Subject: Six-wheeled skid-steer robot chassis

Hello,

We are a start-up that fits survey and spraying equipment to small robots for orchards. We need a battery-driven, radio-controlled, six-wheeled skid-steer chassis to carry it. The first six must be with growers by spring, and we then expect to take 60 a year.

It carries 300 kg. Our equipment frames bolt down with M6 T-nuts for an 8 mm slot, in two rows 720 mm apart, anywhere along 450 mm. Two people load them by hand, so the mounting face may be at most 700 mm above the ground with the vehicle empty.

Our trailer bed is 1850 mm long, and the narrowest gates are 1250 mm wide. The empty chassis may weigh up to 400 kg, and we lift it with 1 t shackles.

Fully loaded, it must reach 50 km/h on a level farm road, start on a 40% slope, turn on the spot on tarmac, and clear a 120 mm stone under its middle. A charge must last three hours at an average of 1.3 kW. Our technicians may not work above 120 V DC.

It works outdoors in rain and mud, from 0 to 40 °C, but doesn't wade. If power or the radio link fails, it must stop and hold on that slope. We also need an emergency stop to ISO 13850, on the vehicle and on the radio. Growers must be able to change a tyre in the field with hand tools.

We aim at a build cost of EUR 24,000 each, and can spend EUR 10,000 on tooling in all. Our maker has welding, machining, sheet work, woodwork and 3D printing in house. Its regular suppliers do casting, forging, moulding, gears, springs, extrusion, heat treatment, coating and electronics.

Could you send us a proposal?

Regards,
Head of Product

---

**What the load asks of one wheel**

I take 300 kg for the empty vehicle and 300 kg of payload. Each wheel then carries 600 × 9.81 / 6 = 981 N. For potholes I design for three times that, 3 kN.

On a 40% slope the pull is 5886 × 0.371 = 2184 N. At a tyre radius of 190 mm that is 415 N m, or 104 N m each if the front pair goes light. A turn on tarmac drags four wheels sideways, 500 mm from the middle axle. At a friction of 0.7 they resist with 0.7 × 981 × 4 × 0.5 = 1370 N m. Six wheels, 472 mm from the centreline, then need about 92 N m each. So the motor needs a high peak, but only for short periods.

**Where the motors go**

Inboard motors with half-shafts would fill the middle of the hull and push the battery up. The battery is 280 mm tall. On the floor at 392 mm it would reach 672 mm, and the remaining 28 mm under the mounting limit can't hold a 30 mm frame tube and a 30 mm rail.

I put a direct-drive motor in each wheel. That leaves the middle free for a backbone 240 mm wide with the battery low inside it. The rails end 625 mm above the ground.

The motor is a bought frameless set with a 149 mm stator, 76 mm long. It gives 55 N m lasting and 170 N m peak, with no gears to buy or seal. The peak needs a shear of 170 / (2π × 0.0745² × 0.076) = 64 kPa in the air gap. At 50 km/h the wheel turns at 73 rad/s, and 1.15 V s/rad gives 84 V of back EMF. A battery of 32 lithium iron phosphate cells, 102.4 V nominal, leaves 18 V to drive current. Fully charged it stands at 32 × 3.65 = 117 V, inside the 120 V limit.

**Keeping six wheels on the ground**

Without springs, a ridge under the middle pair could put the whole vehicle on two wheels, 2.9 kN each. I use two equal, parallel wishbones per wheel, 246 mm long, with a coil-over damper on the lower one.

The spring has 10 mm wire, a mean diameter of 56 mm and 8.5 coils, for about 68 N/mm. The damper moves 0.46 mm for each millimetre of the wheel, so the wheel feels 14 N/mm and the payload sinks the hull 34 mm. The wheel rises 73 mm in all, and its tyre then stands 17 mm from the arch. A rubber buffer takes the end of that travel.

Full drive pushes 170 / 0.19 = 895 N at the ground. The lower outer pivot is 117 mm up and the upper one 263 mm, so the lower wishbone takes 895 × 263 / 146 = 1.6 kN fore and aft. This is why its inner pivots spread 196 mm between lugs. A bump bends it most 81 mm inboard of the outer eye: 1.5 kN per tube over 84 mm of tube gives 126 N m. In a 22 × 2.5 mm tube that is 187 MPa, about half the yield of S355. Bump and full drive together, and fatigue at the cross tube's weld there, are still to be worked out and tested.

**The wheel as a motor housing**

The magnets are bonded into the steel rim barrel, which is also their back iron. The stator is shrunk onto a C45 spindle. Steel there keeps the fits of the stator and the bearings' inner rings the same hot or cold, which matters with an air gap of 0.5 mm. The outer rings sit in aluminium, held by retaining compound.

The bearings sit 113 mm apart, with the tyre's middle between them. A 3 kN bump puts 1.7 kN on the outer 6205, and the side force of a turn adds 687 × 190 / 113 = 1.2 kN. Its static rating is 7.8 kN.

Six M8 screws hold the spindle to an aluminium upright. Bump and turn together tilt it with 392 N m, about 5.8 kN on the worst screw. At 22 N m each is preloaded to about 13.8 kN.

A one-piece rim would mean levering tyres over its flange, or opening the motor. Here the outer flange is a bead ring with its own six screws. The tyre slides off over the closed outer cover.

**A hull without moulds**

A moulded body would look smoother, but its mould would probably take the whole tooling sum and miss spring. The cost aim therefore decides for sheet and tube. Laser-cut parts need no tools, and tabs and slots locate the belly, the lugs and the cross bars for welding.

The backbone is 3 mm steel. The lugs are 4.8 mm S355, and the skins 1.9 mm sheet. Lids and hatch are aluminium, about a third of the weight of steel ones, to help with the 400 kg.

The rails stand over 30 × 2 mm tubes. A quarter of the payload at three times gravity, 2.2 kN in the middle of the longest 343 mm span, gives 189 N m and about 96 MPa.

At 360 wheels a year I turn the barrels, spindles and covers and mill the uprights from block. Castings would save metal but need patterns or dies first. All six corners use the same parts. The upright is symmetric, so it also serves the other side upside down.

**Stopping when something fails**

Springs in each caliper apply the brake, and hydraulic pressure releases it. Brakes that need pressure to hold would fail with a torn hose. Six calipers of 150 N m hold 900 N m against the slope's 415.

A button on each corner, the radio's stop relay and the charge relay form one loop. It feeds the contactor, the controllers' enable inputs and the brake release.

**Leads, water and service**

Each controller sits in the bay behind its wheel and takes its motor plug from below. It draws at most 30 A, so six stay under the 200 A main fuse. Motor leads and brake hoses hang in free loops to follow the wheels. I estimate 50 mm of spare hose at full droop, still to be tested. Most cables along the hull run in clips above the arches.

Lids close on foam, air enters and leaves through baffled scoops, and one-way valves drain each compartment.

The hull is welded and coated first, with pivot faces masked. Controllers, trays and battery follow, then wishbones and dampers. Each wheel comes complete from the bench and needs two bolts, a plug and a hose. Lids and covers go on last.

**Check against the brief**

- Payload and mounting: sizes met, with two 600 mm T-slot rails 720 mm apart, 625 mm up of the 700 allowed. Only two M6 screws hold each rail to the deck sheet, so the upward pull of tall frames is to be worked out and tested.
- Length: met, 1672 mm from socket cap to rear lamp visors, on a bed of 1850 mm.
- Width: met, 1068 mm at rest and 1116 mm with both wheels at full bump, for gates of 1250 mm.
- Mass: 300 kg is the design figure. Adding up the parts gives about 344 kg, still under 400, which raises the wheel loads by about 7%. To be weighed.
- Lifting: the fit is met, as four eyes have 30 mm bores for 1 t shackles. Their welds are to be proof-tested.
- 50 km/h: to be tested, with tyres and straight running. The nominal voltage allows it.
- 40% slope: met for short climbs, 104 N m against 170 peak.
- Turning on tarmac: met for short turns. 92 N m is under the 170 N m peak but above the 55 N m rating, so repeated turns heat the winding and the controller cuts back.
- Stone: cleared at rest by calculation, with the drain valves 170 mm up empty and about 136 mm loaded. The tyres' squash and the hull's extra mass take some of the 16 mm to spare, so this is to be measured. Missed with all springs at full bump, which takes three times the loaded weight and leaves 97 mm, so such stones must be crossed slowly. The buyer is still to be asked whether that will do; if not, the belly must rise by 23 mm plus the tyres' squash. The uprights beside the wheels are lower, at 101 mm.
- Three hours: met by calculation. Charging ends at 95% to leave room for braking, so the 50 Ah battery gives 5120 × 0.95 / 1300 = 3.7 h. That leaves a fifth for ageing and cold together, so its capacity at 0 °C is to be confirmed. One of 40 Ah would be about 10 kg lighter and 100 mm shorter, but would give 4096 × 0.95 / 1300 = 2.99 h, with nothing in reserve for ageing. The cross bars and the hatch allow for a battery 520 mm long, which its supplier is to confirm.
- 120 V: met at rest, 117 V fully charged. That leaves only 3 V, so peaks under braking are to be tested.
- Rain, mud and temperature: to be tested.
- Stop and hold: holding is met by calculation, but a stop without locked wheels is missed. A full spring stop gives 4.7 kN at the ground, where tarmac grips to about 4.1 kN, so the wheels may lock. A valve in the oil return must let the springs bite at once well beyond the slope's 2.2 kN, or the loaded vehicle would roll on downhill, and only then gradually; its rate, and the longer stop, are to be worked out loaded and empty, on the level and down the slope. Empty, the tyres grip to only about 2.1 kN, so that first bite would still lock the wheels. It must follow the load, by a load-sensing valve. To be tested.
- ISO 13850: missed in the buttons' height, the rest to be tested. Rear buttons alone would leave the nose without one, so each front corner has its own, in the same loop. These two sit only 458 mm up, under the lamps, so their reach is a weak spot. The rear ones are at 580 mm. The standard asks for 600 to 1700 mm, so all four must move up, onto brackets above the deck. The receiver with its stop relay is bought as a set with a hand-held transmitter that has a stop button.
- Tyre change: partly met. The tyre comes off with a hex key and levers, but seating the new beads needs an air supply, so a hand pump with an air tank, not among the parts yet, must come with each vehicle. A safe change is missed. Undone under pressure, the bead ring could fly off, so a plate held by the valve must cover its screws: the valve then comes out first and lets the air go. Held there alone, the plate could be levered up and would strain the valve's M5 stem, so a second hold opposite the valve is to be worked out. So is a seal that can be used again, in place of thread sealant, as the rim's end face is under 8 mm wide there. To be tested.
- First six by spring, then 60 a year: the made parts wait for no moulds or dies. Delivery of the bought parts is to be confirmed.
- Cost and tooling: not costed, so neither limit is shown to hold. Prices for the parts and the welding jigs are needed before release. Common corners, gearless motors and sheet and tube serve the aim.

The model that follows has neither the valves in the brakes' oil return, nor the plate over the bead ring's screws, nor the higher stop buttons. All of these hold up its release.

design.py (build123d, millimetres) builds the pieces and their assembly, and ends with product, the parts list, where each made piece names the folder of its shop programs. Its other words: bodies: what moves as one, the first standing still; joins: how the copies of a body hold; joints: a tree, each at 0 in the pose drawn; stops: copies that meet at the end of a range; loops: pins that close a linkage; rolls: how it runs on the floor; springs: their two ends; cables: drawn only; order: each copy with the way it comes from, and how far; show: about six seconds of the product at work; along: threaded on before the wire is fixed; bends: pressed aside as the other moves; carries: the load of its use; yearly: how many are made in a year; spec: the ratings, loads, sizes and flows of such a product; drives: what moves each axis; tools: tool points with their payload; tolerances: datums, sizes and fits that matter, by piece. Part 1 of 4:

FILE: design.py
"""Six-wheeled skid-steer robot chassis: hub motors, double wishbones, welded sheet hull. The nose points to -y, its left side is +x."""

from math import acos, asin, atan2, cos, degrees, hypot, radians, sin, tan

from build123d import *


# Stock
SKIN, PLATE, LUG, THICK = 1.9, 3.04, 4.76, 9.53  # sheet gauges
SKIN_BEND, PLATE_BEND = 2, 4  # inner radii
TUBE, TUBE_WALL = 30, 2  # square frame tube
LEAD_IN = 0.5  # chamfer on bores and tube ends
PITCH = {3: 0.5, 4: 0.7, 5: 0.8, 6: 1, 8: 1.25}  # ISO coarse threads
CLEAR = {3: 3.4, 4: 4.5, 5: 5.5, 6: 6.6, 8: 8.4, 10: 10.5}  # clearance holes
CLINCH = {3: (4.2, 6.3, 1.5), 4: (5.4, 7.9, 2), 5: (6.4, 8.7, 2), 6: (8.7, 11, 4)}  # self-clinching nuts: hole, body, height

# Hull
HALF_WIDTH, NOSE_Y, TAIL_Y, CORNER = 510, -820, 808, 78
FLOOR_Z, ARCH_Z, DECK_Z, STEP_Z = 392, 495, 595, 688
CHIN_RISE, CHIN_RUN = 40, 46
AXLE_PITCH, MIDDLE_AXLE_Y = 500, -75
AXLES_Y = [MIDDLE_AXLE_Y + k * AXLE_PITCH for k in (-1, 0, 1)]
BAYS_Y = [y + AXLE_PITCH / 2 for y in AXLES_Y]
ARCH_TOP, ARCH_SLOPE = 152, 50
ARCH_FOOT = ARCH_TOP + 2 * (ARCH_Z - FLOOR_Z) / tan(radians(ARCH_SLOPE))
INNER_X = HALF_WIDTH - SKIN
UNDER_DECK = DECK_Z - SKIN
CORNER_PLATE_X, CORNER_PLATE_BACK, CORNER_PLATE_HEIGHT = 256, 160, 60

# Backbone and skid plate
TUB_X, TUB_Z, TUB_LIP = 120, 172, 8
TUB_INNER_X = TUB_X - PLATE
TAB, TAB_PLAY, DAMPER_TAB_Z = 20, 0.2, 460  # tabs and slots locate the belly, the lugs and the bars in the walls
BELLY_RIB_PITCH = 150  # three tubes under the battery take a grounding
DRAIN, END_DRAIN_Y, BAY_DRAIN_X, NOSE_DRAIN_Y = 12, 520, 150, -780  # one in each room of the hull
SKID_X, SKID_TOP, SKID_KNEE, SKID_SLOPE, SKID_LENGTH, SKID_RIB = 258, 389, 324, 47, 208, 28
SKID_SCREW_X, SKID_SCREW_ROWS, SKID_TOP_SCREW = 102, (36, 180), (53, 379)

# Frame under the deck
BEAMS_Y = (-400, 327)
BEAM_Z = UNDER_DECK - TUBE / 2
PROP_SPREAD = ARCH_TOP - TUBE - 4  # the short posts stand on the folds of the middle arch
BAR_WIDTH, BAR_THICK, BAR_TOP, BAR_HOLE_X = 30, 8, 380, 90

# Deck fittings
PAYLOAD = 300  # kg, on the two rails
RAIL_X, RAIL_Y, RAIL_LENGTH, RAIL, RAIL_SCREW_PITCH, RAIL_SEAT = 360, -10, 600, 30, 260, 14  # the screws' heads lie under the slot's floor
EYE_X, EYE_WIDTH, EYE_BORE, EYE_RISE = 456, 55, 30, 26
HATCH_Y, HATCH_SIZE, HATCH_CORNER = 0, (544, 652), 65
HATCH_SCREW_IN, HATCH_SCREW_X, HATCH_SCREW_Y = 15, 116, 152
COAMING_IN, COAMING_WIDTH = 5, 20
SEAL, SEAL_GAP, GASKET, GASKET_GAP = 4.5, 3, 3, 2  # soft foam, free and squeezed by a third
SPACER, SPACER_HOLE = (5.3, 10), 9.6  # captive in the foam, for the screws to clamp on
HATCH_Z, HATCH_DRAIN = DECK_Z + THICK + SEAL_GAP + SKIN, 1.5  # its rim stays that far off the deck
COVER_Z, COVER_SIZE, COVER_CORNER, COVER_SCREWS = 500, (170, 132), 20, (88, 98)
COVER_WINDOW = (130, 76)

# Lids
SEAM_Y, LID_SLOPE, LID_OVERHANG, LID_FLANGE = -438, 5, 5, 15
SILL_WIDTH, SEAL_WIDTH, DECK_LIP = 32, 10, 15  # the seal lies inside the hinge screws
RIB_LENGTHS, RIB_IN = (936, 816), SILL_WIDTH + TUBE / 2 + 4  # ribs stiffen the lids against their seals
GRIP_WIDTH, GRIP_DROP, GRIP_LIP = 234, 17, 16
HINGE_LENGTH, HINGE_LEAF, HINGE_THICK, HINGE_RADIUS, HINGE_PIN, HINGE_HOLES = 72, 21, 2, 4, 3.6, (48, 15)
LID_SWINGS = (122.5, 192.5)  # until the front lid leans on the lifting eyes, and the rear lid lies on the rails
FRONT_HINGE_X, REAR_HINGE_X = 368, 385
LATCH_X, LATCH_PIVOT, LATCH_BASE, LATCH_LEVER, LATCH_RIVETS = 218, 12, 1.5, (18, 38), (26, -26)
LATCH_SWING, LATCH_OPEN, BAIL_OPEN = 110, 95, 150
BAIL, BAIL_WIRE, BAIL_HINGE = (31, 32), 3, (-12, 9.5)  # the hinge lies below the lever's pivot and nearer the wall: past centre
KEEPER_RIVETS, HOOK_AT, HOOK = (12, 10.5), (-14, 5), 3.5  # the hook's middle and inner radius
RADOME_Y, RADOME_SIZE, RADOME_CORNER, RADOME_THICK, RADOME_SCREWS = 655, (380, 180), 38, 12, (256, 100)

# Step and air scoops
CHEEK_Y, CHEEK_X, CHEEK_SLOPE = 396, 322, 45
RECESS_FOOT, RECESS_TOP = (236, 488), (250, 504)
REAR_LID_Y = 488
SCOOP_SCREWS = [(334, 14), (493, 14), (493, 112), (290, 112)]  # across the hull, and up the cheek
SCOOP_PLATE = [(325, 5), (503, 5), (503, 123), (274, 123)]
HOOD_X, HOOD_Y, HOOD_Z, HOOD_LEAN = (310, 477), 410, 671, 25
BAFFLE_Y, BAFFLE_Z, AIR_SLOTS = 425, 640, ((0, 52), (10, 46), (20, 26))  # the slots lie above the baffle's edge, out of the rain
SCOOP_GASKET, SCOOP_GAP = 1, 0.8  # rubber, free and squeezed
FAN_AT, FAN, FAN_THICK, FAN_HOLES, FAN_GUARD, FAN_FILTER = (400, 66), 60, 15, 50, 2, 4.5  # the left one blows in, the right one out

# Lamps, socket, camera, stop button
LAMP_X, FRONT_LAMP_Z, LENS_PITCH, LENS, LAMP_FACE, LAMP_WINDOW, LAMP_SCREWS = 318, 514, 29, 24, (88, 32, 4), (76, 20), (80, 24)
REAR_LAMP_Z, LAMP_GASKET, LAMP_GAP = 638, 2, 1.6  # rubber, free and squeezed
VISOR_WIDTH, VISOR_RISE, VISOR_REACH = 96, 23, 20
SOCKET_Z, SOCKET_FLANGE, SOCKET_THICK, SOCKET_HOLES, SOCKET_BORE = 458, 66, 6, 50, 46
CAMERA_Z, CAMERA_BORE, CAMERA_BARREL, CAMERA_SCREWS = 527, 16, 13, (15, 24)
LAMP_DEPTH, SOCKET_DEPTH, CAMERA_DEPTH = 34, 40, 22
STOP_Z, FRONT_STOP_Z, STOP_BORE, STOP_DEPTH = 580, 458, 22.5, 40  # a button on each corner, at the front between chin and lamp

# Suspension
WHEEL_Z, TRACK = 190, 944
UPRIGHT_X, UPRIGHT_THICK, UPRIGHT_WIDTH, UPRIGHT_SPAN, UPRIGHT_EAR, FORK_ROOT, FORK_RADIUS = 385, 36, 92, 146, 16, 44, 10
ARM_LENGTH, ARM_DROP, ARM_SPREAD, ARM_SPLAY = 246, 27, 78, 15
ARM_TUBE, CROSS_TUBE, ARM_WALL, CROSS_AT = 22, 18, 2.5, (75, 165)
EYE_TUBE, EYE_TUBE_BORE, BUSH_FLANGE, BUSH_LENGTH, END_PLAY = 28, 22, 3, 20, 0.4
BUSH_SEAT = EYE_TUBE_BORE + 0.06  # press fit
SLEEVE, SLEEVE_BORE, BUSH_BORE = 25.4 * 5 / 8, 10.3, 16  # 5/8 inch drawn tube
LUG_SPAN, FORK_SPAN, DAMPER_SPAN, LUG_EAR = 196, 72, 24.4, 16
LUG_PLAY, FORK_PLAY, SLEEVE_MOUTH = 0.4, 0.2, 0.2  # a sleeve slides in between bare faces, and its bolt draws them onto it
PIVOT_SLEEVE, UPRIGHT_SLEEVE, DAMPER_SLEEVE = LUG_SPAN - LUG_PLAY, FORK_SPAN - FORK_PLAY, DAMPER_SPAN - LUG_PLAY
LUG_ENDS = (TUB_Z + 2 * PLATE, ARCH_Z - (LUG_SPAN / 2 + LUG - ARCH_TOP / 2) * tan(radians(ARCH_SLOPE)) - SKIN)  # ribs on the wall, from belly to arch
OUTER_PIVOT_X = UPRIGHT_X - UPRIGHT_THICK + UPRIGHT_EAR
OUTER_PIVOTS_Z = (WHEEL_Z - UPRIGHT_SPAN / 2, WHEEL_Z + UPRIGHT_SPAN / 2)
INNER_PIVOT_X = OUTER_PIVOT_X - ARM_LENGTH * cos(radians(ARM_DROP))
INNER_PIVOTS_Z = [z + ARM_LENGTH * sin(radians(ARM_DROP)) for z in OUTER_PIVOTS_Z]
SADDLE_EYE = (118, 24)  # along the lower wishbone, and above it
DAMPER_TOP, BRIDGE_X, BRIDGE_DEPTH = (185, 450), 220, 40  # the bridge takes the damper's force to the arch's slopes
DROOP, BUMP = -5, 18  # degrees of the wishbones: the wheel drops 19 mm and rises 73, to 17 mm from its arch; the payload takes 33
DAMPER_BODY, DAMPER_END, REBOUND_BUFFER, SPRING_TOP, SPRING_FOOT = 38, 150, 6, 58, 40
BUFFER, BUFFER_HEIGHT, BUFFER_SQUEEZE, STOP_COLLAR = (36, 32), 30, 14, 18  # the buffer takes the last 30 mm of the wheel's rise, and a steel collar ends it
SPRING_WIRE, SPRING_OUTER, SPRING_COILS, SPRING_SAG = 10, 66, 8.5, 11  # 68 N/mm, pressed in so far by the empty vehicle

# Wheel and hub motor. Stations run outward along the axle from the upright's face.
TYRE_RADIUS, TYRE_WIDTH, LUG_DEPTH, LUGS = 190, 122, 10, 16
WHEEL_MIDDLE = TRACK / 2 - UPRIGHT_X
RIM_SEAT, RIM_WIDTH, RIM_FLANGE, FLANGE_THICK = 177.8, 64, 198, 5  # flat-base rim 7 x 2.5 inch, with a ring that comes off
TYRE_BEAD, BEAD_WIDTH, RIM_HUMP, RIM_WELL = 177, 8, 178.8, 176  # humps keep the beads on their seats in a skid turn
BEAD_IN, BEAD_OUT = WHEEL_MIDDLE - RIM_WIDTH / 2, WHEEL_MIDDLE + RIM_WIDTH / 2
RIM_IN, RIM_OUT, RIM_BORE, RIM_STEP = 30, 122, 156, 152  # the barrel's inner end stands bare in the wind; the magnets stop on its step
RIM_CIRCLE, RIM_SCREWS, RIM_THREAD_DEPTH, VALVE_ANGLE, VALVE_DEPTH = 167, 6, 13, 30, 36
COVER_RIM, INNER_COVER_THICK, OUTER_COVER_THICK, COVER_OWN_SCREWS = 177, 6, 5, 3  # the tyre passes over the outer cover, which stays shut
BEAD_RING_BORE, BEAD_RING_PILOT, BEAD_RING_THICK, BEAD_RING_FACE, HEAD_ROOM = 148, 178, 4, 184, 10.5
SPIGOT_PLAY, SPIGOT_WALL, SPIGOT_LENGTH = 0.05, 4, 5
RIM_CORD, RIM_CHAMFER = 1.5, 2.1  # an O-ring, squeezed 18% in the corner of each cover
BOSS, BOSS_END, BOSS_GROOVE, BOSS_LIP, DOME, DOME_RISE = 60, 149, (57, 3), 3, 132, 4
STACK_IN, STACK, AIR_GAP, MAGNET_BORE, STATOR_BORE, WINDING, BOND = 38, 76, 149, 150, 104, 6, 0.06
INNER_BEARING, OUTER_BEARING, LIP_SEAL = (60, 85, 13), (25, 52, 15), (65, 85, 10)  # 61912 and 6205, both 2RS C4, as their inner rings run warmer; DIN 3760 AS
INNER_SEAT, OUTER_SEAT = INNER_BEARING[1] - 0.028, OUTER_BEARING[1] - 0.024  # the middle of N7; retaining compound holds the rings when the aluminium is hot
INNER_BEARING_AT, OUTER_BEARING_AT, OUTER_FLOAT = 15, 127, 1  # the inner one locates the wheel, the outer one floats on its stub
STUB = OUTER_BEARING[0] - 0.007  # the top of g6, a sliding fit
CLIP, CLIP_GROOVE, INNER_SHOULDER, OUTER_SHOULDER = 3, (88.5, 3.15), 77, 44  # DIN 472 85 x 3
SEAL_AT, SEAL_SLEEVE = INNER_BEARING_AT - CLIP - LIP_SEAL[2], INNER_BEARING_AT - 0.2
UPRIGHT_BORE, PILOT_PLAY, PILOT_LENGTH = 28, 0.02, 10
SPINDLE_CIRCLE, SPINDLE_SCREWS, SPINDLE_THREAD, DOWEL, DOWEL_DEPTH, DOWEL_HOLE = 45, 6, 18, (6, 16), 9, (6.2, 10)
SPINDLE_SHOULDER, SPINDLE_LIP, DRUM_END, STUB_CONE = 66, (108, 3), 108, (40, 31)
STATOR_SEAT = STATOR_BORE + 0.065  # the middle of r6: the stator is shrunk on, steel on steel
WAIST, WAIST_ENDS, WAIST_RADIUS = 50, (54, 92), 3  # parts the stator's seat into two lands
KEY, KEY_AT, KEYWAY_DEPTHS = (6, 63), 41, (3.5, 2.8)  # DIN 6885 A, in the spindle and in the stator
LEAD_BORE, LEAD_BORE_END, LEAD_SLOT, LEAD_SLOT_WIDTH, LEAD_SLOT_FLOORS = 20, 72, (45, 96), 22, (2, 22)  # the way of the motor's lead
MOTOR_CABLE, LEAD_SLEEVE, GLAND, GLAND_AT, BRACKET_WIDTH, BRACKET_END = 16, (15, 3), 25, (-66, -73), 62, -94
HUB, HUB_START, DISC_PILOT, DISC, DISC_THICK, DISC_CIRCLE, DISC_SCREWS, DISC_THREAD = 116, 9, 92, 160, 3, 104, 6, 13
CALIPER_AT, CALIPER_SCREWS, CALIPER_EAR, CALIPER_PISTON, CALIPER_CAN, CALIPER_BACK, CALIPER_PORT = -14, 56, 12, 70, 40, -34, -20
ENCODER_RING, ENCODER_GAP, ENCODER_SCREWS, ENCODER_THREAD, DISH, DISH_DEPTH = (64, 80, 3), 1, 12, 8, 128, 3

# Electrics
CONTROLLER_X, CONTROLLER, CONTROLLER_SCREWS = 350, (200, 100, 50), (160, 70)
POWER_PLUG, CAN_PLUGS, PLUG_HEIGHT = (-80, 0), [(-50, 20), (-50, -20)], 8
MOTOR_SOCKET_AT, MOTOR_SOCKET, MOTOR_PLUG = -55, (58, 14), (68, 100)  # M58, down through the floor
GROMMET_AT, GROMMET = (188, 225), 16  # across the hull, and behind the axle
LEAD_SAG, HOSE_SAG = (305, 175, 178), (225, 150, 240)  # likewise, and above the ground
HOSE_ELBOW, HOSE_LEAN = 25, 45  # the hose's steel end, tight in the caliper, leans inboard: away from the tyre and over the motor's lead
BATTERY, BATTERY_EAR, BATTERY_BARS, BATTERY_HANDLES, BATTERY_CHAMFER = (210, 520, 280), 4, 564, 200, 10
POLE_AT, POLE_HEIGHT, CONTACTOR_HEIGHT, ISOLATOR_HEIGHT = -180, 12, 66, 62
BATTERY_Z = TUB_Z + PLATE + TUBE + SEAL_GAP
TRAY, TRAY_BARS, POWER_TRAY_Y, CONTROL_TRAY_Y = (216, 230), 200, -630, 656
TRAY_TOP = BAR_TOP + PLATE
TERMINAL_Z, TERMINAL_PITCH, LINK_PITCH, LINK_WIDTH, FOOT = 45, 60, 65, 18, 4
POST, POST_HEIGHT, POST_THREAD, SHROUD, SHROUD_HEIGHT = 16, 8, 14, 21, 13  # M8 terminals, and what insulates them
SWITCHGEAR_Y, SWITCHGEAR_SCREWS = 30, (36, 76)
DISTRIBUTOR_Y, DISTRIBUTOR_SCREWS, OUTLET_PITCH, STANDBY_INLET = SWITCHGEAR_Y - TERMINAL_PITCH / 2 - LINK_PITCH, 184, 15, 17
CHARGE_OUTLET, RELAY_AT, RELAY, RELAY_SCREWS = 30, (-35, -29), (70, 24, 45), 88
RELAY_TERMINAL, RELAY_PITCH, CHARGE_PITCH = (9, 3), (24, 12), 8  # minus, signals and plus; the socket's leads in front
BRAKE_UNIT_AT, BRAKE_UNIT, BRAKE_UNIT_SCREWS, PORT_PITCH = (0, 55), (140, 60, 70), 160, 12
CONVERTER_AT, CONVERTER, CONVERTER_SCREWS = (68, -32), (56, 76, 32), 92
BOARD_AT, BOARD, BOARD_HOLES, BOARD_LIFT = (-40, -37), (120, 110, 1.6), (110, 100), 10
OUTPUT_ROW, OUTPUT_PITCH, LOOP_ROW, LOOP_START, LOOP_PITCH = -35, 15, -48, 8, 12
STOP_LOOP = ("front stops", "charge interlock", "left stop", "radio stop", "right stop")
BOARD_PLUGS = {"supply": (50, 0), "CAN left": (50, 22), "CAN right": (-50, 22), "battery": (-50, 0), "brake CAN": (-30, 46), "radio": (34, 40),
               **{name: (k * OUTPUT_PITCH, OUTPUT_ROW) for k, name in ((-2.5, "brake"), (-1.5, "contactor"), (0.5, "front lamps"), (1.5, "fans"), (2.5, "rear lamps"))},
               **{name: (LOOP_START - k * LOOP_PITCH, LOOP_ROW) for k, name in enumerate(STOP_LOOP)}}
RECEIVER, RECEIVER_SCREWS, RADIO_WINDOW = (90, 50, 18), 104, (200, 70)
LANE_Z, SIGNAL_LANE, HOSE_LANE = ARCH_Z + 15, 150, GROMMET_AT[0]  # cables run above the arches, clear of the battery's way out
POWER_LANE, CAN_LANE = CONTROLLER_X + POWER_PLUG[0], CONTROLLER_X + CAN_PLUGS[0][0]
LARGE_CLIP, SMALL_CLIP = (10.4, 13), (6.4, 8)  # bore, pitch
CLIP_RISE = LANE_Z - ARCH_Z - SKIN  # from a clip's base to its first cable
WALL_CLIP_AT, RIB_CLIP_X, LOOP_WIDTH, LOOP_Z = (-120, 40), 40, 100, 535  # the rear lid's cables hang in a slack loop between two clips


# Modelling aids

BASE = (Align.CENTER, Align.CENTER, Align.MIN)
TOP = (Align.CENTER, Align.CENTER, Align.MAX)
FLIP = Rot(180, 0, 0)
SIDES = (1, -1)


def grid(width, height, x=0, y=0):
    return [(x + i * width / 2, y + j * height / 2) for j in (-1, 1) for i in SIDES]


def pair(width, x=0, y=0):
    return [(x + i * width / 2, y) for i in SIDES]


def ring(diameter, count, start=0):
    return [(diameter / 2 * cos(a), diameter / 2 * sin(a)) for a in (radians(start + k * 360 / count) for k in range(count))]


def octagon(size, corner):
    x, y = size[0] / 2, size[1] / 2
    return [(x - corner, -y), (x, corner - y), (x, y - corner), (x - corner, y), (corner - x, y), (-x, y - corner), (-x, corner - y), (corner - x, -y)]


def symmetric(half):
    """The outline whose +x half is given, counterclockwise."""
    return [*half, *((-x, y) for x, y in reversed(half))]


def inset(points, by):
    """A counterclockwise outline with each edge moved inward; by is one distance, or one for each edge."""
    by = by if isinstance(by, list) else [by] * len(points)
    lines = []
    for a, b, d in zip(points, points[1:] + points[:1], by):
        way = (Vector(b) - Vector(a)).normalized()
        lines.append((Vector(a) + Vector(-way.Y, way.X) * d, way))
    meets = [p + u * ((q - p).cross(v).Z / u.cross(v).Z) for (p, u), (q, v) in zip(lines[-1:] + lines[:-1], lines)]
    return [(p.X, p.Y) for p in meets]


def offset_line(points, by):
    """An open line moved to its left."""
    ends = [(Vector(b) - Vector(a)).normalized() for a, b in (points[:2], points[-2:])]
    first, last = (Vector(p) + Vector(-way.Y, way.X) * by for p, way in zip((points[0], points[-1]), ends))
    return [(first.X, first.Y), *inset(points, by)[1:-1], (last.X, last.Y)]


def on(place, points, z=0):
    """Places at these points of a plane or another place."""
    place = place.location if isinstance(place, Plane) else place
    return [place * Pos(x, y, z) for x, y in points]


def behind(screws, grip):
    """Places for nuts on the far side of what the screws go through."""
    return [place * Pos(0, 0, -grip) * FLIP for place in screws]


def mirrored(plane):
    """The same face on the other side of the hull."""
    across = lambda v: Vector(-v.X, v.Y, v.Z)
    return Plane(across(plane.origin), x_dir=-across(plane.x_dir), z_dir=across(plane.z_dir))


def both_sides(plane, thickness):
    """Where a flat plate lies, and where it lies turned over on the other side."""
    return [plane.location, mirrored(plane).location * Pos(0, 0, thickness) * Rot(0, 180, 0)]


def through(a, b, c):
    """The plane through three points, its x from the first to the second."""
    a, b, c = Vector(a), Vector(b), Vector(c)
    return Plane(a, x_dir=b - a, z_dir=(b - a).cross(c - a))


def beyond(point, way):
    return Plane(point, z_dir=way)


def outline(points, plane=Plane.XY, radius=0):
    with BuildSketch(plane) as sketch:
        Polygon(*points, align=None)
        if radius:
            fillet(sketch.vertices(), radius)
    return sketch.sketch


def wrapped(corners, plane=Plane.XY):
    """The outline that runs counterclockwise round corners (x, y, radius), by arcs and their tangents."""
    def normal(a, b):
        return degrees(atan2(b[1] - a[1], b[0] - a[0]) - acos((a[2] - b[2]) / hypot(b[0] - a[0], b[1] - a[1])))

    normals = [normal(a, b) for a, b in zip(corners, corners[1:] + corners[:1])]
    with BuildSketch(plane) as sketch:
        with BuildLine():
            for a, b, before, after in zip(corners, corners[1:] + corners[:1], normals[-1:] + normals, normals):
                if a[2]:
                    CenterArc(a[:2], a[2], before, (after - before) % 360)
                Line(*((x + r * cos(radians(after)), y + r * sin(radians(after))) for x, y, r in (a, b)))
        make_face()
    return sketch.sketch


def slab(points, thickness, plane=Plane.XY, radius=0, mode=Mode.ADD):
    extrude(outline(points, plane, radius), amount=thickness, dir=plane.z_dir, mode=mode)


def box_outline(width, height, x=0, y=0):
    return [(x - width / 2, y - height / 2), (x + width / 2, y - height / 2), (x + width / 2, y + height / 2), (x - width / 2, y + height / 2)]


def turned(profile, mode=Mode.ADD):
    """Revolves (diameter, z) points about z."""
    revolve(outline([(d / 2, z) for d, z in profile], Plane.XZ), Axis.Z, mode=mode)


def holes(places, diameter, reach=15):
    """Holes at these places, reach to either side."""
    with Locations(*places):
        Cylinder(diameter / 2, 2 * reach, mode=Mode.SUBTRACT)


def blind(places, diameter, depth):
    with Locations(*places):
        Cylinder(diameter / 2, depth, align=TOP, mode=Mode.SUBTRACT)


def tapped(places, size, depth):
    """Blind threads, drilled three pitches deeper."""
    blind(places, size, depth)
    blind(places, size - PITCH[size], depth + 3 * PITCH[size])


def trimmed(plane, thickness, points, limits=(), corners=(), hollows=()):
    """A sheet's outline, cut square: it stays beyond each limit, and meets the sheets of outer corners and of hollow ones edge to edge."""
    rules = [(p, 1, 0) for p in limits] + [(p, 1, 1) for p in corners] + [(p, -1, 1) for p in hollows]
    for (other, sign, mitre), z in ((rule, z) for rule in rules for z in (0, thickness)):
        room = [sign * (other.to_local_coords(plane.from_local_coords((x, y, z))).Z - mitre * z) for x, y in points]
        kept = []
        for a, b, u, v in zip(points, points[1:] + points[:1], room, room[1:] + room[:1]):
            kept += [a] * (u > -1e-6)
            if min(u, v) < -1e-6 and max(u, v) > 1e-6:
                kept.append((a[0] + (b[0] - a[0]) * u / (u - v), a[1] + (b[1] - a[1]) * u / (u - v)))
        points = kept
    return points


def bend(plane, start, end, angle, thickness, radius):
    """A bend along the plane's x axis, toward its normal if the angle is positive. Gives the plane of the flange after it."""
    axis = Axis(plane.from_local_coords((0, 0, thickness + radius if angle > 0 else -radius)), plane.x_dir * (1 if angle > 0 else -1))
    edge = Plane(plane.origin, x_dir=plane.x_dir, z_dir=-plane.y_dir)
    revolve(outline([(start, 0), (end, 0), (end, thickness), (start, thickness)], edge), axis, abs(angle))
    return Plane(axis.position + (plane.origin - axis.position).rotate(Axis((0, 0, 0), axis.direction), abs(angle)),
                 x_dir=plane.x_dir, z_dir=plane.z_dir.rotate(Axis((0, 0, 0), axis.direction), abs(angle)))


def folded(frame, profile, start, end, thickness, radius, **trim):
    """A strip folded along a profile in the frame's plane, from start to end along its normal. The metal lies left of the profile."""
    points = [frame.from_local_coords(p) for p in profile]
    ways = [(b - a).normalized() for a, b in zip(points, points[1:])]
    angles = [0, *(degrees(atan2(u.cross(v).dot(frame.z_dir), u.dot(v))) for u, v in zip(ways, ways[1:])), 0]
    backs = [(radius + thickness * (a > 0)) * tan(radians(abs(a) / 2)) for a in angles]
    last = None
    for k, way in enumerate(ways):
        plane = Plane(points[k] + way * backs[k], x_dir=frame.z_dir, z_dir=frame.z_dir.cross(way))
        length = (points[k + 1] - points[k]).length - backs[k] - backs[k + 1]
        flange = trimmed(plane, thickness, [(start, 0), (end, 0), (end, length), (start, length)], **trim)
        if last:
            first = [x for x, y in flange if abs(y) < 1e-6]
            bend(last[0], max(min(first), min(last[1])), min(max(first), max(last[1])), angles[k], thickness, radius)
        slab(flange, thickness, plane)
        last = plane.shift_origin(plane.from_local_coords((0, length))), [x for x, y in flange if abs(y - length) < 1e-6]


def pan(points, depth, flanged):
    """A lid with its top at z = 0, and flanges folded down from those edges that are flanged."""
    top = inset(points, [(SKIN_BEND + SKIN) * f for f in flanged])
    slab(top, SKIN, Plane.XY.offset(-SKIN))
    for a, b, f in zip(top, top[1:] + top[:1], flanged):
        if f:
            edge = Vector(b) - Vector(a)
            flange = bend(Plane(a, x_dir=edge, z_dir=(0, 0, -1)), 0.5, edge.length - 0.5, 90, SKIN, SKIN_BEND)
            height = depth - SKIN_BEND - SKIN
            slab(box_outline(edge.length - 1, height, edge.length / 2, height / 2), SKIN, flange)


# The hull's faces. Their normals point inward.

FACET_X = HALF_WIDTH - CORNER
CHIN_Z = FLOOR_Z + CHIN_RISE
WIDE = box_outline(4000, 4000)
SIDE = Plane((HALF_WIDTH, 0, 0), x_dir=(0, -1, 0), z_dir=(-1, 0, 0))
FLOOR = Plane.XY.offset(FLOOR_Z)
NOSE, TAIL = beyond((0, NOSE_Y, 0), (0, 1, 0)), beyond((0, TAIL_Y, 0), (0, -1, 0))
FRONT_FACET, REAR_FACET = beyond((FACET_X, NOSE_Y, 0), (-1, 1, 0)), beyond((FACET_X, TAIL_Y, 0), (-1, -1, 0))
FRONT_CHIN = through((FACET_X, NOSE_Y, CHIN_Z), (HALF_WIDTH, NOSE_Y + CORNER, CHIN_Z), (FACET_X - CHIN_RUN, NOSE_Y, FLOOR_Z))
REAR_CHIN = through((HALF_WIDTH, TAIL_Y - CORNER, CHIN_Z), (FACET_X, TAIL_Y, CHIN_Z), (FACET_X - CHIN_RUN, TAIL_Y, FLOOR_Z))
FIRST_ARCH = through((0, AXLES_Y[0] - ARCH_FOOT / 2, FLOOR_Z), (1, AXLES_Y[0] - ARCH_FOOT / 2, FLOOR_Z), (0, AXLES_Y[0] - ARCH_TOP / 2, ARCH_Z))
SILL_Z = STEP_Z - SKIN - SEAL_GAP
CHEEK = Plane((0, CHEEK_Y, DECK_Z), x_dir=(-1, 0, 0), z_dir=(0, sin(radians(CHEEK_SLOPE)), -cos(radians(CHEEK_SLOPE))))
RECESS = through((*RECESS_FOOT, DECK_Z), (0, RECESS_FOOT[1], DECK_Z), (*RECESS_TOP, SILL_Z))
RECESS_FACET = through((CHEEK_X, CHEEK_Y, DECK_Z), (*RECESS_FOOT, DECK_Z), (*RECESS_TOP, SILL_Z))
STEP_LIMITS = [Plane.XY.offset(DECK_Z), beyond((0, 0, SILL_Z), (0, 0, -1)), SIDE.offset(SKIN)]
CHEEK_TOP_Y = CHEEK_Y + (SILL_Z - DECK_Z) / tan(radians(CHEEK_SLOPE))
CHEEK_TOP_X = RECESS_TOP[0] + (RECESS_TOP[1] - CHEEK_TOP_Y) * (CHEEK_X - RECESS_FOOT[0]) / (RECESS_FOOT[1] - CHEEK_Y)

# Faces that fittings stand on. Their normals point outward, only that of FRONT_RIM inward.

DECK = Plane.XY.offset(DECK_Z)
FRONT_LID = Plane((0, SEAM_Y, DECK_Z), x_dir=(1, 0, 0), z_dir=(0, -sin(radians(LID_SLOPE)), cos(radians(LID_SLOPE))))
REAR_LID = Plane.XY.offset(STEP_Z)
FRONT_RIM = beyond(FRONT_LID.offset(-SKIN - SEAL_GAP).origin, -FRONT_LID.z_dir)
FRONT = Plane((0, NOSE_Y, 0), x_dir=(1, 0, 0), z_dir=(0, -1, 0))
BACK = Plane((0, TAIL_Y, 0), x_dir=(-1, 0, 0), z_dir=(0, 1, 0))
SLOPE = Plane(CHEEK.origin, x_dir=(1, 0, 0), z_dir=-CHEEK.z_dir)
SCOOP = SLOPE.offset(SCOOP_GAP)
SKID_FACE = Plane((0, NOSE_Y + SKIN - PLATE, SKID_KNEE), x_dir=(1, 0, 0), z_dir=(0, -sin(radians(SKID_SLOPE)), -cos(radians(SKID_SLOPE))))
STOP_FACES = [Plane((s * (FACET_X + CORNER / 2), end + way * CORNER / 2, z), x_dir=(way, s, 0), z_dir=(s, -way, 0)).location
              for end, way, z in ((TAIL_Y, -1, STOP_Z), (NOSE_Y, 1, FRONT_STOP_Z)) for s in SIDES]
HATCH = Plane((0, HATCH_Y, HATCH_Z))
POWER_TRAY, CONTROL_TRAY = Plane((0, POWER_TRAY_Y, TRAY_TOP)), Plane((0, CONTROL_TRAY_Y, TRAY_TOP))
COVERS = [Plane((s * HALF_WIDTH, y, COVER_Z), x_dir=(0, s, 0), z_dir=(s, 0, 0)) for s in SIDES for y in BAYS_Y[:2]]
LAMPS = [*on(FRONT, pair(2 * LAMP_X, y=FRONT_LAMP_Z), SKIN), *on(BACK, pair(2 * LAMP_X, y=REAR_LAMP_Z), SKIN)]

# Outlines of the lids, in their own planes

LID_X = HALF_WIDTH + LID_OVERHANG
LID_CORNER = CORNER + LID_OVERHANG * (1 - tan(radians(22.5)))
on_front_lid = lambda points: [(x, (y - SEAM_Y) / cos(radians(LID_SLOPE))) for x, y in points]
FRONT_LID_OUTLINE = on_front_lid(symmetric([(LID_X - LID_CORNER, NOSE_Y - LID_OVERHANG), (LID_X, NOSE_Y - LID_OVERHANG + LID_CORNER), (LID_X, SEAM_Y - 1)]))
REAR_LID_OUTLINE = symmetric([(RECESS_TOP[0], RECESS_TOP[1] - 1), (CHEEK_TOP_X, REAR_LID_Y), (LID_X, REAR_LID_Y),
                              (LID_X, TAIL_Y + LID_OVERHANG - LID_CORNER), (LID_X - LID_CORNER, TAIL_Y + LID_OVERHANG)])
reach_of = lambda *walls: [SKIN * hypot(wall.z_dir.X, wall.z_dir.Y) for wall in walls]  # how far inward a sheet's edge ends
FRONT_OPENING = on_front_lid(inset(symmetric([(FACET_X, NOSE_Y), (HALF_WIDTH, NOSE_Y + CORNER), (HALF_WIDTH, SEAM_Y + 1)]),
                                   reach_of(SIDE, SIDE, FRONT_LID, SIDE, SIDE, NOSE)))
FRONT_OPENING = [(x, y - (SKIN + SEAL_GAP) * tan(radians(LID_SLOPE))) for x, y in FRONT_OPENING]
REAR_OPENING = inset(symmetric([RECESS_TOP, (CHEEK_TOP_X, CHEEK_TOP_Y), (HALF_WIDTH, CHEEK_TOP_Y), (HALF_WIDTH, TAIL_Y - CORNER), (FACET_X, TAIL_Y)]),
                     reach_of(RECESS_FACET, CHEEK, *[SIDE] * 5, CHEEK, RECESS_FACET, RECESS))
RIBS = [on(FRONT_LID, [(0, -RIB_IN), (0, FRONT_OPENING[0][1] + RIB_IN)], -SKIN - TUBE / 2),
        on(REAR_LID, [(0, REAR_OPENING[0][1] + RIB_IN), (0, TAIL_Y - SKIN - RIB_IN)], -SKIN - TUBE / 2)]

# Hinges: each pin stands one knuckle radius off both faces. A leaf points along y of its place.

FRONT_PIN = Vector(0, SEAM_Y - HINGE_RADIUS * tan(radians(LID_SLOPE / 2)), DECK_Z + HINGE_RADIUS)
REAR_PIN = Vector(0, CHEEK_Y + (STEP_Z + HINGE_RADIUS - DECK_Z) / tan(radians(CHEEK_SLOPE)) - (SCOOP_GAP + SKIN + HINGE_RADIUS) / sin(radians(CHEEK_SLOPE)),
                  STEP_Z + HINGE_RADIUS)
FRONT_PINS = [Pos(FRONT_PIN + Vector(s * FRONT_HINGE_X, 0, 0)) for s in SIDES]
REAR_PINS = [Pos(REAR_PIN + Vector(s * REAR_HINGE_X, 0, 0)) for s in SIDES]
FIXED_LEAVES = [*FRONT_PINS, *(p * Rot(CHEEK_SLOPE, 0, 180) for p in REAR_PINS)]
MOVING_LEAVES = [*(p * Rot(LID_SLOPE, 0, 180) for p in FRONT_PINS), *REAR_PINS]
LEAF_HOLES = pair(HINGE_HOLES[0], y=HINGE_HOLES[1])
leaf_screws = lambda leaves: [p for leaf in leaves for p in on(leaf, LEAF_HOLES, HINGE_THICK - HINGE_RADIUS)]

# Latches: the keeper hangs from the lid's edge, and the base stands so that the bail lies in the keeper's hook.

KEEPERS = [*(p * Rot(90, 0, 0) for p in on(FRONT_LID, pair(2 * LATCH_X, y=FRONT_LID_OUTLINE[0][1]))),
           *(p * Rot(90, 180, 0) for p in on(REAR_LID, pair(2 * LATCH_X, y=TAIL_Y + LID_OVERHANG)))]


def latch_places(keeper, wall):
    """Where the base lies, with the lever's pivot over its origin, and where the bail does."""
    wire = wall.to_local_coords((keeper * Pos(0, HOOK_AT[0] - HOOK + BAIL_WIRE / 2 + 0.02, HOOK_AT[1])).position)
    lean = asin((wire.Z - BAIL_HINGE[1]) / BAIL[1])
    base = wall.location * Pos(wire.X, wire.Y - BAIL[1] * cos(lean) - BAIL_HINGE[0], 0)
    return base, base * Pos(0, *BAIL_HINGE) * Rot(degrees(lean), 0, 0)


LATCHES, BAILS = zip(*(latch_places(keeper, wall) for keeper, wall in zip(KEEPERS, (FRONT, FRONT, BACK, BACK))))

# Fastener places: z points out of the head.

within = lambda place, places: [(place.location if isinstance(place, Plane) else place).inverse() * p for p in places]
HATCH_HOLES = [*grid(2 * HATCH_SCREW_X, HATCH_SIZE[1] - 2 * HATCH_SCREW_IN), *grid(HATCH_SIZE[0] - 2 * HATCH_SCREW_IN, 2 * HATCH_SCREW_Y)]
RAIL_HOLES = [(s * RAIL_X, RAIL_Y + k * RAIL_SCREW_PITCH) for s in SIDES for k in SIDES]
SKID_SCREWS = [*on(SKID_FACE, [p for row in SKID_SCREW_ROWS for p in pair(2 * SKID_SCREW_X, y=-row)]),
               *on(FRONT, pair(2 * SKID_TOP_SCREW[0], y=SKID_TOP_SCREW[1]), PLATE - SKIN)]
COVER_SCREW_PLACES = [p for cover in COVERS for p in on(cover, grid(*COVER_SCREWS), GASKET_GAP + PLATE)]
SCOOP_SCREW_PLACES = on(SCOOP, [(s * x, y) for s in SIDES for x, y in SCOOP_SCREWS], SKIN)
FANS = [p * FLIP for p in on(SCOOP, pair(2 * FAN_AT[0], y=FAN_AT[1]))]
FAN_BACK = FAN_FILTER + FAN_THICK + FAN_GUARD
FAN_SCREW_PLACES = [p for fan in FANS for p in on(fan, grid(FAN_HOLES, FAN_HOLES), FAN_BACK)]
LAMP_SCREW_PLACES = [p for lamp in LAMPS for p in on(lamp, grid(*LAMP_SCREWS), LAMP_GAP + LAMP_FACE[2])]
SOCKET_SCREWS = on(FRONT, grid(SOCKET_HOLES, SOCKET_HOLES, y=SOCKET_Z), GASKET_GAP + SOCKET_THICK)
CAMERA_SCREW_PLACES = on(FRONT, pair(CAMERA_SCREWS[0], y=CAMERA_Z - CAMERA_SCREWS[1]))
LATCH_RIVET_PLACES = [p for latch in LATCHES for p in on(latch, pair(LATCH_RIVETS[0], y=LATCH_RIVETS[1]), LATCH_BASE)]
KEEPER_RIVET_PLACES = [p for keeper in KEEPERS for p in on(keeper, pair(KEEPER_RIVETS[0], y=-KEEPER_RIVETS[1]), LATCH_BASE)]
RADOME_SCREW_PLACES = on(REAR_LID, grid(*RADOME_SCREWS, y=RADOME_Y), GASKET_GAP + RADOME_THICK)
CONTROLLERS = [Pos(s * CONTROLLER_X, y, FLOOR_Z + SKIN) * Rot(0, 0, 90 - 90 * s) for s in SIDES for y in BAYS_Y]
CONTROLLER_SCREW_PLACES = [p * FLIP for unit in CONTROLLERS for p in on(unit, grid(*CONTROLLER_SCREWS), -SKIN)]
GROMMETS = [Pos(s * GROMMET_AT[0], y + GROMMET_AT[1], FLOOR_Z) * Rot(0, 0, 90 - 90 * s) for s in SIDES for y in AXLES_Y]
MOTOR_PLUGS = [unit * Pos(MOTOR_SOCKET_AT, 0, -SKIN) for unit in CONTROLLERS]
BELLY_RIBS = [Pos(0, HATCH_Y + k * BELLY_RIB_PITCH, TUB_Z + PLATE + TUBE / 2) for k in (-1, 0, 1)]
BELLY_DRAINS = [Pos(0, y, TUB_Z) for s in SIDES for y in (s * END_DRAIN_Y, HATCH_Y + s * BELLY_RIB_PITCH / 2)]
BAY_DRAINS = [Pos(s * BAY_DRAIN_X, y, FLOOR_Z) for s in SIDES for y in (NOSE_DRAIN_Y, *BAYS_Y)]
BARS_Y = [y + s * pitch / 2 for y, pitch in ((POWER_TRAY_Y, TRAY_BARS), (HATCH_Y, BATTERY_BARS), (CONTROL_TRAY_Y, TRAY_BARS)) for s in (-1, 1)]
SWITCHGEAR = [(k * LINK_PITCH, SWITCHGEAR_Y) for k in (-1, 0, 1)]
diagonal = lambda x=0, y=0: [(x + s * SWITCHGEAR_SCREWS[0] / 2, y + s * SWITCHGEAR_SCREWS[1] / 2) for s in SIDES]
POWER_HOLES = [*(p for at in SWITCHGEAR for p in diagonal(*at)), *pair(DISTRIBUTOR_SCREWS, y=DISTRIBUTOR_Y), *pair(RELAY_SCREWS, *RELAY_AT)]
CONTROL_HOLES = [*pair(BRAKE_UNIT_SCREWS, *BRAKE_UNIT_AT), *((CONVERTER_AT[0], CONVERTER_AT[1] + s * CONVERTER_SCREWS / 2) for s in SIDES)]


# Backbone

def belly_profile():
    front, back = NOSE_Y + SKIN, TAIL_Y - SKIN
    knee = SKID_KNEE + PLATE * tan(radians(45 - SKID_SLOPE / 2))
    run = (knee - TUB_Z) / tan(radians(SKID_SLOPE))
    return [(front, FLOOR_Z + TUB_LIP), (front, knee), (front + run, TUB_Z), (back - run, TUB_Z), (back, knee), (back, FLOOR_Z + TUB_LIP)]


def arches(rise=0):
    """The underside of the floor from nose to tail, or a line that much above it."""
    return [(y + dy, z + rise) for y in AXLES_Y for dy, z in ((-ARCH_FOOT / 2, FLOOR_Z), (-ARCH_TOP / 2, ARCH_Z), (ARCH_TOP / 2, ARCH_Z), (ARCH_FOOT / 2, FLOOR_Z))]


def make_belly():
    with BuildPart() as part:
        folded(Plane.YZ, belly_profile(), -TUB_INNER_X, TUB_INNER_X, PLATE, PLATE_BEND)
        for y in BAYS_Y[:2]:
            slab(box_outline(2 * TUB_X, TAB, 0, y), PLATE, Plane.XY.offset(TUB_Z))
        holes(SKID_SCREWS, CLINCH[6][0])
        holes(BELLY_DRAINS, DRAIN)
    return part.part


def make_tub_wall():
    lug_tabs = [*((LUG_SPAN, z) for z in INNER_PIVOTS_Z), (DAMPER_SPAN, DAMPER_TAB_Z)]
    with BuildPart() as part:
        with BuildSketch() as wall:
            Polygon(*belly_profile(), *reversed(arches(TUB_LIP)), align=None)
            fillet(wall.vertices().filter_by_position(Axis.Y, 0, FLOOR_Z), PLATE_BEND + PLATE)
            with Locations(*(p for y in AXLES_Y for span, z in lug_tabs for p in pair(span + LUG, y, z))):
                Rectangle(LUG + TAB_PLAY, TAB + TAB_PLAY, mode=Mode.SUBTRACT)
            with Locations(*((y, BAR_TOP - BAR_THICK / 2) for y in BARS_Y)):
                Rectangle(BAR_WIDTH + TAB_PLAY, BAR_THICK + TAB_PLAY, mode=Mode.SUBTRACT)
            with Locations(*((y, TUB_Z) for y in BAYS_Y[:2])):
                Rectangle(TAB + TAB_PLAY, 2 * PLATE, mode=Mode.SUBTRACT)
        extrude(amount=PLATE)
    return part.part


def make_left_floor():
    with BuildPart() as part:
        folded(Plane.YZ, [(NOSE_Y + SKIN, FLOOR_Z), *arches(), (TAIL_Y - SKIN, FLOOR_Z)], TUB_X, INNER_X, SKIN, SKIN_BEND, corners=[FRONT_CHIN, REAR_CHIN])
        holes(CONTROLLER_SCREW_PLACES[:12], CLEAR[5])
        holes(GROMMETS[:3], GROMMET)
        holes(MOTOR_PLUGS[:3], MOTOR_SOCKET[0] + 1)
        holes(BAY_DRAINS[:4], DRAIN)
    return part.part


def make_right_floor():
    with BuildPart() as part:
        add(make_left_floor())
        mirror(about=Plane.YZ, mode=Mode.REPLACE)
    return part.part


def lug_tab(z):
    slab(box_outline(PLATE, TAB, TUB_X - PLATE / 2, z), LUG)


def make_wishbone_lug():
    low, high = INNER_PIVOTS_Z
    with BuildPart() as part:
        extrude(wrapped([(TUB_X, LUG_ENDS[0], 0), (INNER_PIVOT_X, low, LUG_EAR), (INNER_PIVOT_X, high, LUG_EAR), (TUB_X, LUG_ENDS[1], 0)]), amount=LUG)
        for z in INNER_PIVOTS_Z:
            lug_tab(z)
        holes(on(Plane.XY, [(INNER_PIVOT_X, z) for z in INNER_PIVOTS_Z]), CLEAR[10])
    return part.part


def make_damper_lug():
    x, z = DAMPER_TOP
    with BuildPart() as part:
        extrude(wrapped([(TUB_X, ARCH_Z - 4, 0), (TUB_X, z - 20, 0), (x, z, LUG_EAR), (BRIDGE_X, ARCH_Z - BRIDGE_DEPTH, 0),
                         (BRIDGE_X, ARCH_Z, 0), (TUB_X + 4, ARCH_Z, 0)]), amount=LUG)
        lug_tab(DAMPER_TAB_Z)
        holes([Pos(x, z)], CLEAR[10])
    return part.part


def make_damper_bridge():
    foot = ARCH_TOP / 2 + BRIDGE_DEPTH / tan(radians(ARCH_SLOPE))
    with BuildPart() as part:
        slab(symmetric([(foot, ARCH_Z - BRIDGE_DEPTH), (ARCH_TOP / 2, ARCH_Z)]), LUG, radius=SKIN_BEND)
    return part.part


def skid_profile():
    knee = SKID_FACE.origin
    end = SKID_FACE.from_local_coords((0, -SKID_LENGTH))
    return [(knee.Y, SKID_TOP), (knee.Y, knee.Z), (end.Y, end.Z)]


def make_skid_plate():
    with BuildPart() as part:
        folded(Plane.YZ, skid_profile(), -SKID_X, SKID_X, PLATE, PLATE_BEND)
        holes(SKID_SCREWS, CLEAR[6])
    return part.part


def make_skid_rib():
    edge = skid_profile()
    with BuildPart() as part:
        with BuildSketch() as rib:
            Polygon(*offset_line(edge, PLATE), *reversed(offset_line(edge, SKID_RIB)), align=None)
            fillet(rib.vertices().sort_by_distance((*edge[1], 0))[0], PLATE_BEND)
        extrude(amount=PLATE)
    return part.part


# Frame

def square_tube(length):
    with BuildPart() as part:
        with BuildSketch(Plane.YZ):
            RectangleRounded(TUBE, TUBE, 2 * TUBE_WALL)
            RectangleRounded(TUBE - 2 * TUBE_WALL, TUBE - 2 * TUBE_WALL, TUBE_WALL, mode=Mode.SUBTRACT)
        extrude(amount=length / 2, both=True)
    return part.part


POST_LENGTH = UNDER_DECK - TUBE - TUB_Z - PLATE
PROP_LENGTH = UNDER_DECK - TUBE - ARCH_Z - SKIN
BEARER_LENGTH, BEARER_Y = BEAMS_Y[1] - BEAMS_Y[0] - TUBE, sum(BEAMS_Y) / 2
BEARER_HOLES, BEARER_HOLE = [y - BEARER_Y for _, y in RAIL_HOLES[:2]], 14  # room for the rail's nuts


def make_cross_beam():
    return square_tube(2 * INNER_X)


def make_post():
    return square_tube(POST_LENGTH)


def make_short_post():
    return square_tube(PROP_LENGTH)


def make_belly_rib():
    return square_tube(2 * TUB_INNER_X)


def make_rail_bearer():
    with BuildPart() as part:
        add(square_tube(BEARER_LENGTH))
        holes([Pos(x, 0, TUBE / 2) for x in BEARER_HOLES], BEARER_HOLE, 5)
    return part.part


def make_cross_bar():
    with BuildPart() as part:
        Box(2 * TUB_X, BAR_WIDTH, BAR_THICK, align=TOP)
        holes(on(Plane.XY, pair(2 * BAR_HOLE_X)), 6)
    return part.part


EYE_LEG, EYE_FORK = 24, TUBE  # the legs straddle a cross beam


def make_lifting_eye():
    with BuildPart() as part:
        with BuildSketch():
            with Locations((0, EYE_RISE)):
                Circle(EYE_WIDTH / 2)
            Polygon(*box_outline(EYE_WIDTH, EYE_RISE + EYE_LEG, 0, (EYE_RISE - EYE_LEG) / 2), align=None)
            Polygon(*box_outline(EYE_FORK, EYE_LEG, 0, -EYE_LEG / 2), align=None, mode=Mode.SUBTRACT)
            with Locations((0, EYE_RISE)):
                Circle(EYE_BORE / 2, mode=Mode.SUBTRACT)
        extrude(amount=THICK)
    return part.part


# Skins

def lamp_cutouts(lamps):
    for lamp in lamps:
        with BuildSketch(Plane(lamp)) as window:
            SlotOverall(*LAMP_WINDOW)
        extrude(window.sketch, amount=3 * SKIN, both=True, mode=Mode.SUBTRACT)

def make_nose():
    plan = [(-HALF_WIDTH, NOSE_Y + CORNER), (-FACET_X, NOSE_Y), (FACET_X, NOSE_Y), (HALF_WIDTH, NOSE_Y + CORNER)]
    with BuildPart() as part:
        folded(Plane.XY, plan, FLOOR_Z, DECK_Z, SKIN, SKIN_BEND, limits=[FRONT_RIM], corners=[FRONT_CHIN, mirrored(FRONT_CHIN), SIDE, mirrored(SIDE)])
        lamp_cutouts(LAMPS[:2])
        holes(LAMP_SCREW_PLACES[:8], CLINCH[3][0])
        holes(LATCH_RIVET_PLACES[:4], 3.1)
        holes(on(FRONT, [(0, SOCKET_Z)]), SOCKET_BORE)
        holes(SOCKET_SCREWS, CLINCH[4][0])
        holes(on(FRONT, [(0, CAMERA_Z)]), CAMERA_BORE)
        holes(CAMERA_SCREW_PLACES, CLEAR[3])
        holes(STOP_FACES[2:], STOP_BORE)
    return part.part


def make_tail():
    plan = [(HALF_WIDTH, TAIL_Y - CORNER), (FACET_X, TAIL_Y), (-FACET_X, TAIL_Y), (-HALF_WIDTH, TAIL_Y - CORNER)]
    with BuildPart() as part:
        folded(Plane.XY, plan, FLOOR_Z, SILL_Z, SKIN, SKIN_BEND, corners=[REAR_CHIN, mirrored(REAR_CHIN), SIDE, mirrored(SIDE)])
        lamp_cutouts(LAMPS[2:])
        holes(LAMP_SCREW_PLACES[8:], CLINCH[3][0])
        holes(LATCH_RIVET_PLACES[4:], 3.1)
        holes(STOP_FACES[:2], STOP_BORE)
    return part.part


def make_side():
    rim = lambda y: FRONT_RIM.origin.Z + (y - FRONT_RIM.origin.Y) * tan(radians(LID_SLOPE))
    skyline = [(NOSE_Y, rim(NOSE_Y)), (SEAM_Y + 1, rim(SEAM_Y + 1)), (SEAM_Y + 1, DECK_Z), (CHEEK_Y, DECK_Z),
               (CHEEK_TOP_Y, SILL_Z), (CHEEK_TOP_Y, STEP_Z), (NOSE_Y, STEP_Z)]
    blank = [(-TAIL_Y, FLOOR_Z), (-NOSE_Y, FLOOR_Z), (-NOSE_Y, SILL_Z), (-TAIL_Y, SILL_Z)]
    ends = trimmed(SIDE, SKIN, blank, corners=[FRONT_FACET, REAR_FACET, FRONT_CHIN, REAR_CHIN])
    with BuildPart() as part:
        slab([(-y, z) for y, z in ends], SKIN)
        slab(skyline, SKIN, mode=Mode.SUBTRACT)
        for k in range(len(AXLES_Y)):
            slab(arches()[4 * k:4 * k + 4], SKIN, mode=Mode.SUBTRACT)
        for y in BAYS_Y[:2]:
            slab(box_outline(*COVER_WINDOW, y, COVER_Z), SKIN, radius=10, mode=Mode.SUBTRACT)
            holes(on(Plane.XY, grid(*COVER_SCREWS, y, COVER_Z)), CLINCH[5][0])
    return part.part


def make_front_chin():
    with BuildPart() as part:
        slab(trimmed(FRONT_CHIN, SKIN, WIDE, corners=[NOSE, FRONT_FACET, SIDE, FLOOR, FIRST_ARCH]), SKIN)
    return part.part


def make_rear_chin():
    with BuildPart() as part:
        slab(trimmed(REAR_CHIN, SKIN, WIDE, corners=[TAIL, REAR_FACET, SIDE, FLOOR]), SKIN)
    return part.part


def make_corner_plate():
    """Wraps the corner round a lamp, whose middle is the origin."""
    plan = [(CORNER_PLATE_X, 0), (FACET_X, 0), (HALF_WIDTH, CORNER), (HALF_WIDTH, CORNER_PLATE_BACK)]
    with BuildPart() as part:
        folded(Plane((-LAMP_X, 0, -SKIN), x_dir=(1, 0, 0), z_dir=(0, 1, 0)), offset_line(plan, -SKIN), -CORNER_PLATE_HEIGHT / 2, CORNER_PLATE_HEIGHT / 2, SKIN, SKIN_BEND)
        lamp_cutouts([Location()])
        holes(on(Plane.XY, grid(*LAMP_SCREWS)), CLEAR[3])
    return part.part


def make_lamp_visor():
    x = VISOR_WIDTH / 2
    with BuildPart() as part:
        folded(Plane.XY, [(x, 0), (x, VISOR_RISE), (-x, VISOR_RISE), (-x, 0)], 0, VISOR_REACH, SKIN, SKIN_BEND,
               limits=[through((0, 0, 6), (0, VISOR_RISE - 9, VISOR_REACH), (1, 0, 6))])
    return part.part


def make_deck():
    lap, front = 8, SEAM_Y + 1 + SKIN_BEND + SKIN  # under the step's walls; where the lip for the front sill begins
    edge = symmetric([(INNER_X, front), (INNER_X, CHEEK_Y + lap), (CHEEK_X + lap / 2, CHEEK_Y + lap), (RECESS_FOOT[0] + lap / 2, RECESS_FOOT[1] + lap)])
    with BuildPart() as part:
        slab(edge, SKIN)
        lip = bend(Plane((0, front, SKIN), x_dir=(1, 0, 0), z_dir=(0, 0, -1)), -INNER_X, INNER_X, 90, SKIN, SKIN_BEND)
        drop = DECK_LIP - SKIN_BEND - SKIN
        slab(box_outline(2 * INNER_X, drop, 0, drop / 2), SKIN, lip)
        slab(inset(octagon(HATCH_SIZE, HATCH_CORNER), COAMING_IN + COAMING_WIDTH - 4), SKIN, Plane((0, HATCH_Y, 0)), 10, Mode.SUBTRACT)
        leg = (EYE_WIDTH - EYE_FORK) / 2
        with Locations(*((s * EYE_X, y + k * (EYE_FORK + leg) / 2) for s in SIDES for y in BEAMS_Y for k in SIDES)):
            Box(THICK + 0.4, leg + 0.4, 4 * SKIN, mode=Mode.SUBTRACT)
        holes(on(Plane.XY, RAIL_HOLES), CLINCH[6][0])
        holes(within(DECK, leaf_screws(FIXED_LEAVES[:2])), CLINCH[4][0], 5)
    return part.part


def hatch_ring(thickness, hole):
    edge = inset(octagon(HATCH_SIZE, HATCH_CORNER), COAMING_IN)
    with BuildPart() as part:
        slab(edge, thickness, radius=5)
        slab(inset(edge, COAMING_WIDTH), thickness, radius=10, mode=Mode.SUBTRACT)
        holes(on(Plane.XY, HATCH_HOLES), hole)
    return part.part


def make_coaming():
    return hatch_ring(THICK, 5)


def make_hatch_seal():
    return hatch_ring(SEAL, SPACER_HOLE)


def make_hatch():
    with BuildPart() as part:
        pan(octagon(HATCH_SIZE, HATCH_CORNER), HATCH_Z - DECK_Z - HATCH_DRAIN, [True] * 8)
        holes(on(Plane.XY, HATCH_HOLES), CLEAR[5])
    return part.part


def make_step_wall():
    with BuildPart() as part:
        slab(trimmed(RECESS, SKIN, WIDE, STEP_LIMITS, hollows=[RECESS_FACET, mirrored(RECESS_FACET)]), SKIN)
    return part.part


def make_step_facet():
    with BuildPart() as part:
        slab(trimmed(RECESS_FACET, SKIN, WIDE, STEP_LIMITS, corners=[CHEEK], hollows=[RECESS]), SKIN)
    return part.part


FAN_WINDOW, SCOOP_HOLES = FAN + 4, SCOOP_SCREW_PLACES[:4] + leaf_screws(FIXED_LEAVES[2:3])


def make_cheek():
    with BuildPart() as part:
        slab(trimmed(CHEEK, SKIN, WIDE, STEP_LIMITS, corners=[RECESS_FACET]), SKIN)
        slab(box_outline(FAN_WINDOW, FAN_WINDOW, -FAN_AT[0], FAN_AT[1]), SKIN, radius=4, mode=Mode.SUBTRACT)
        holes(within(CHEEK, SCOOP_HOLES), CLINCH[4][0])
    return part.part


def make_scoop_plate():
    with BuildPart() as part:
        slab(SCOOP_PLATE, SKIN, radius=3)
        with BuildSketch():
            for row, length in AIR_SLOTS:
                with Locations((FAN_AT[0], FAN_AT[1] + row)):
                    SlotOverall(length, 7)
        extrude(amount=SKIN, mode=Mode.SUBTRACT)
        holes(on(Plane.XY, grid(FAN_HOLES, FAN_HOLES, *FAN_AT)), CLINCH[3][0])
        holes(within(SCOOP, SCOOP_HOLES), CLEAR[4])
    return part.part


def make_scoop_gasket():
    with BuildPart() as part:
        slab(SCOOP_PLATE, SCOOP_GASKET, radius=3)
        slab(box_outline(FAN_WINDOW, FAN_WINDOW, *FAN_AT), SCOOP_GASKET, radius=4, mode=Mode.SUBTRACT)
        holes(within(SLOPE, SCOOP_HOLES), CLEAR[4])
    return part.part


def hood_profile(foot):
    inner, outer = HOOD_X
    return [(outer, foot), (outer, HOOD_Z), (inner, HOOD_Z), (inner + (HOOD_Z - foot) * tan(radians(HOOD_LEAN)), foot)]


def make_scoop_baffle():
    with BuildPart() as part:
        slab(inset(hood_profile(BAFFLE_Z), [SKIN, SKIN, SKIN, 0]), SKIN, radius=SKIN_BEND)
    return part.part


def make_left_hood():
    with BuildPart() as part:
        folded(Plane.XZ, hood_profile(DECK_Z), -REAR_LID_Y, -HOOD_Y, SKIN, SKIN_BEND, limits=[SCOOP.offset(SKIN), beyond((0, 0, DECK_Z + 24), (0, 0, 1))])
    return part.part


def make_right_hood():
    with BuildPart() as part:
        add(make_left_hood())
        mirror(about=Plane.YZ, mode=Mode.REPLACE)
    return part.part


def rim_ring(opening, thickness, width, radius):
    with BuildPart() as part:
        slab(inset(opening, SILL_WIDTH - width), thickness, radius=radius)
        slab(inset(opening, SILL_WIDTH), thickness, radius=8, mode=Mode.SUBTRACT)
    return part.part


def make_front_sill():
    return rim_ring(FRONT_OPENING, SKIN, SILL_WIDTH, SKIN_BEND)


def make_rear_sill():
    return rim_ring(REAR_OPENING, SKIN, SILL_WIDTH, SKIN_BEND)


def make_front_seal():
    return rim_ring(FRONT_OPENING, SEAL, SEAL_WIDTH, 8)


def make_rear_seal():
    return rim_ring(REAR_OPENING, SEAL, SEAL_WIDTH, 8)
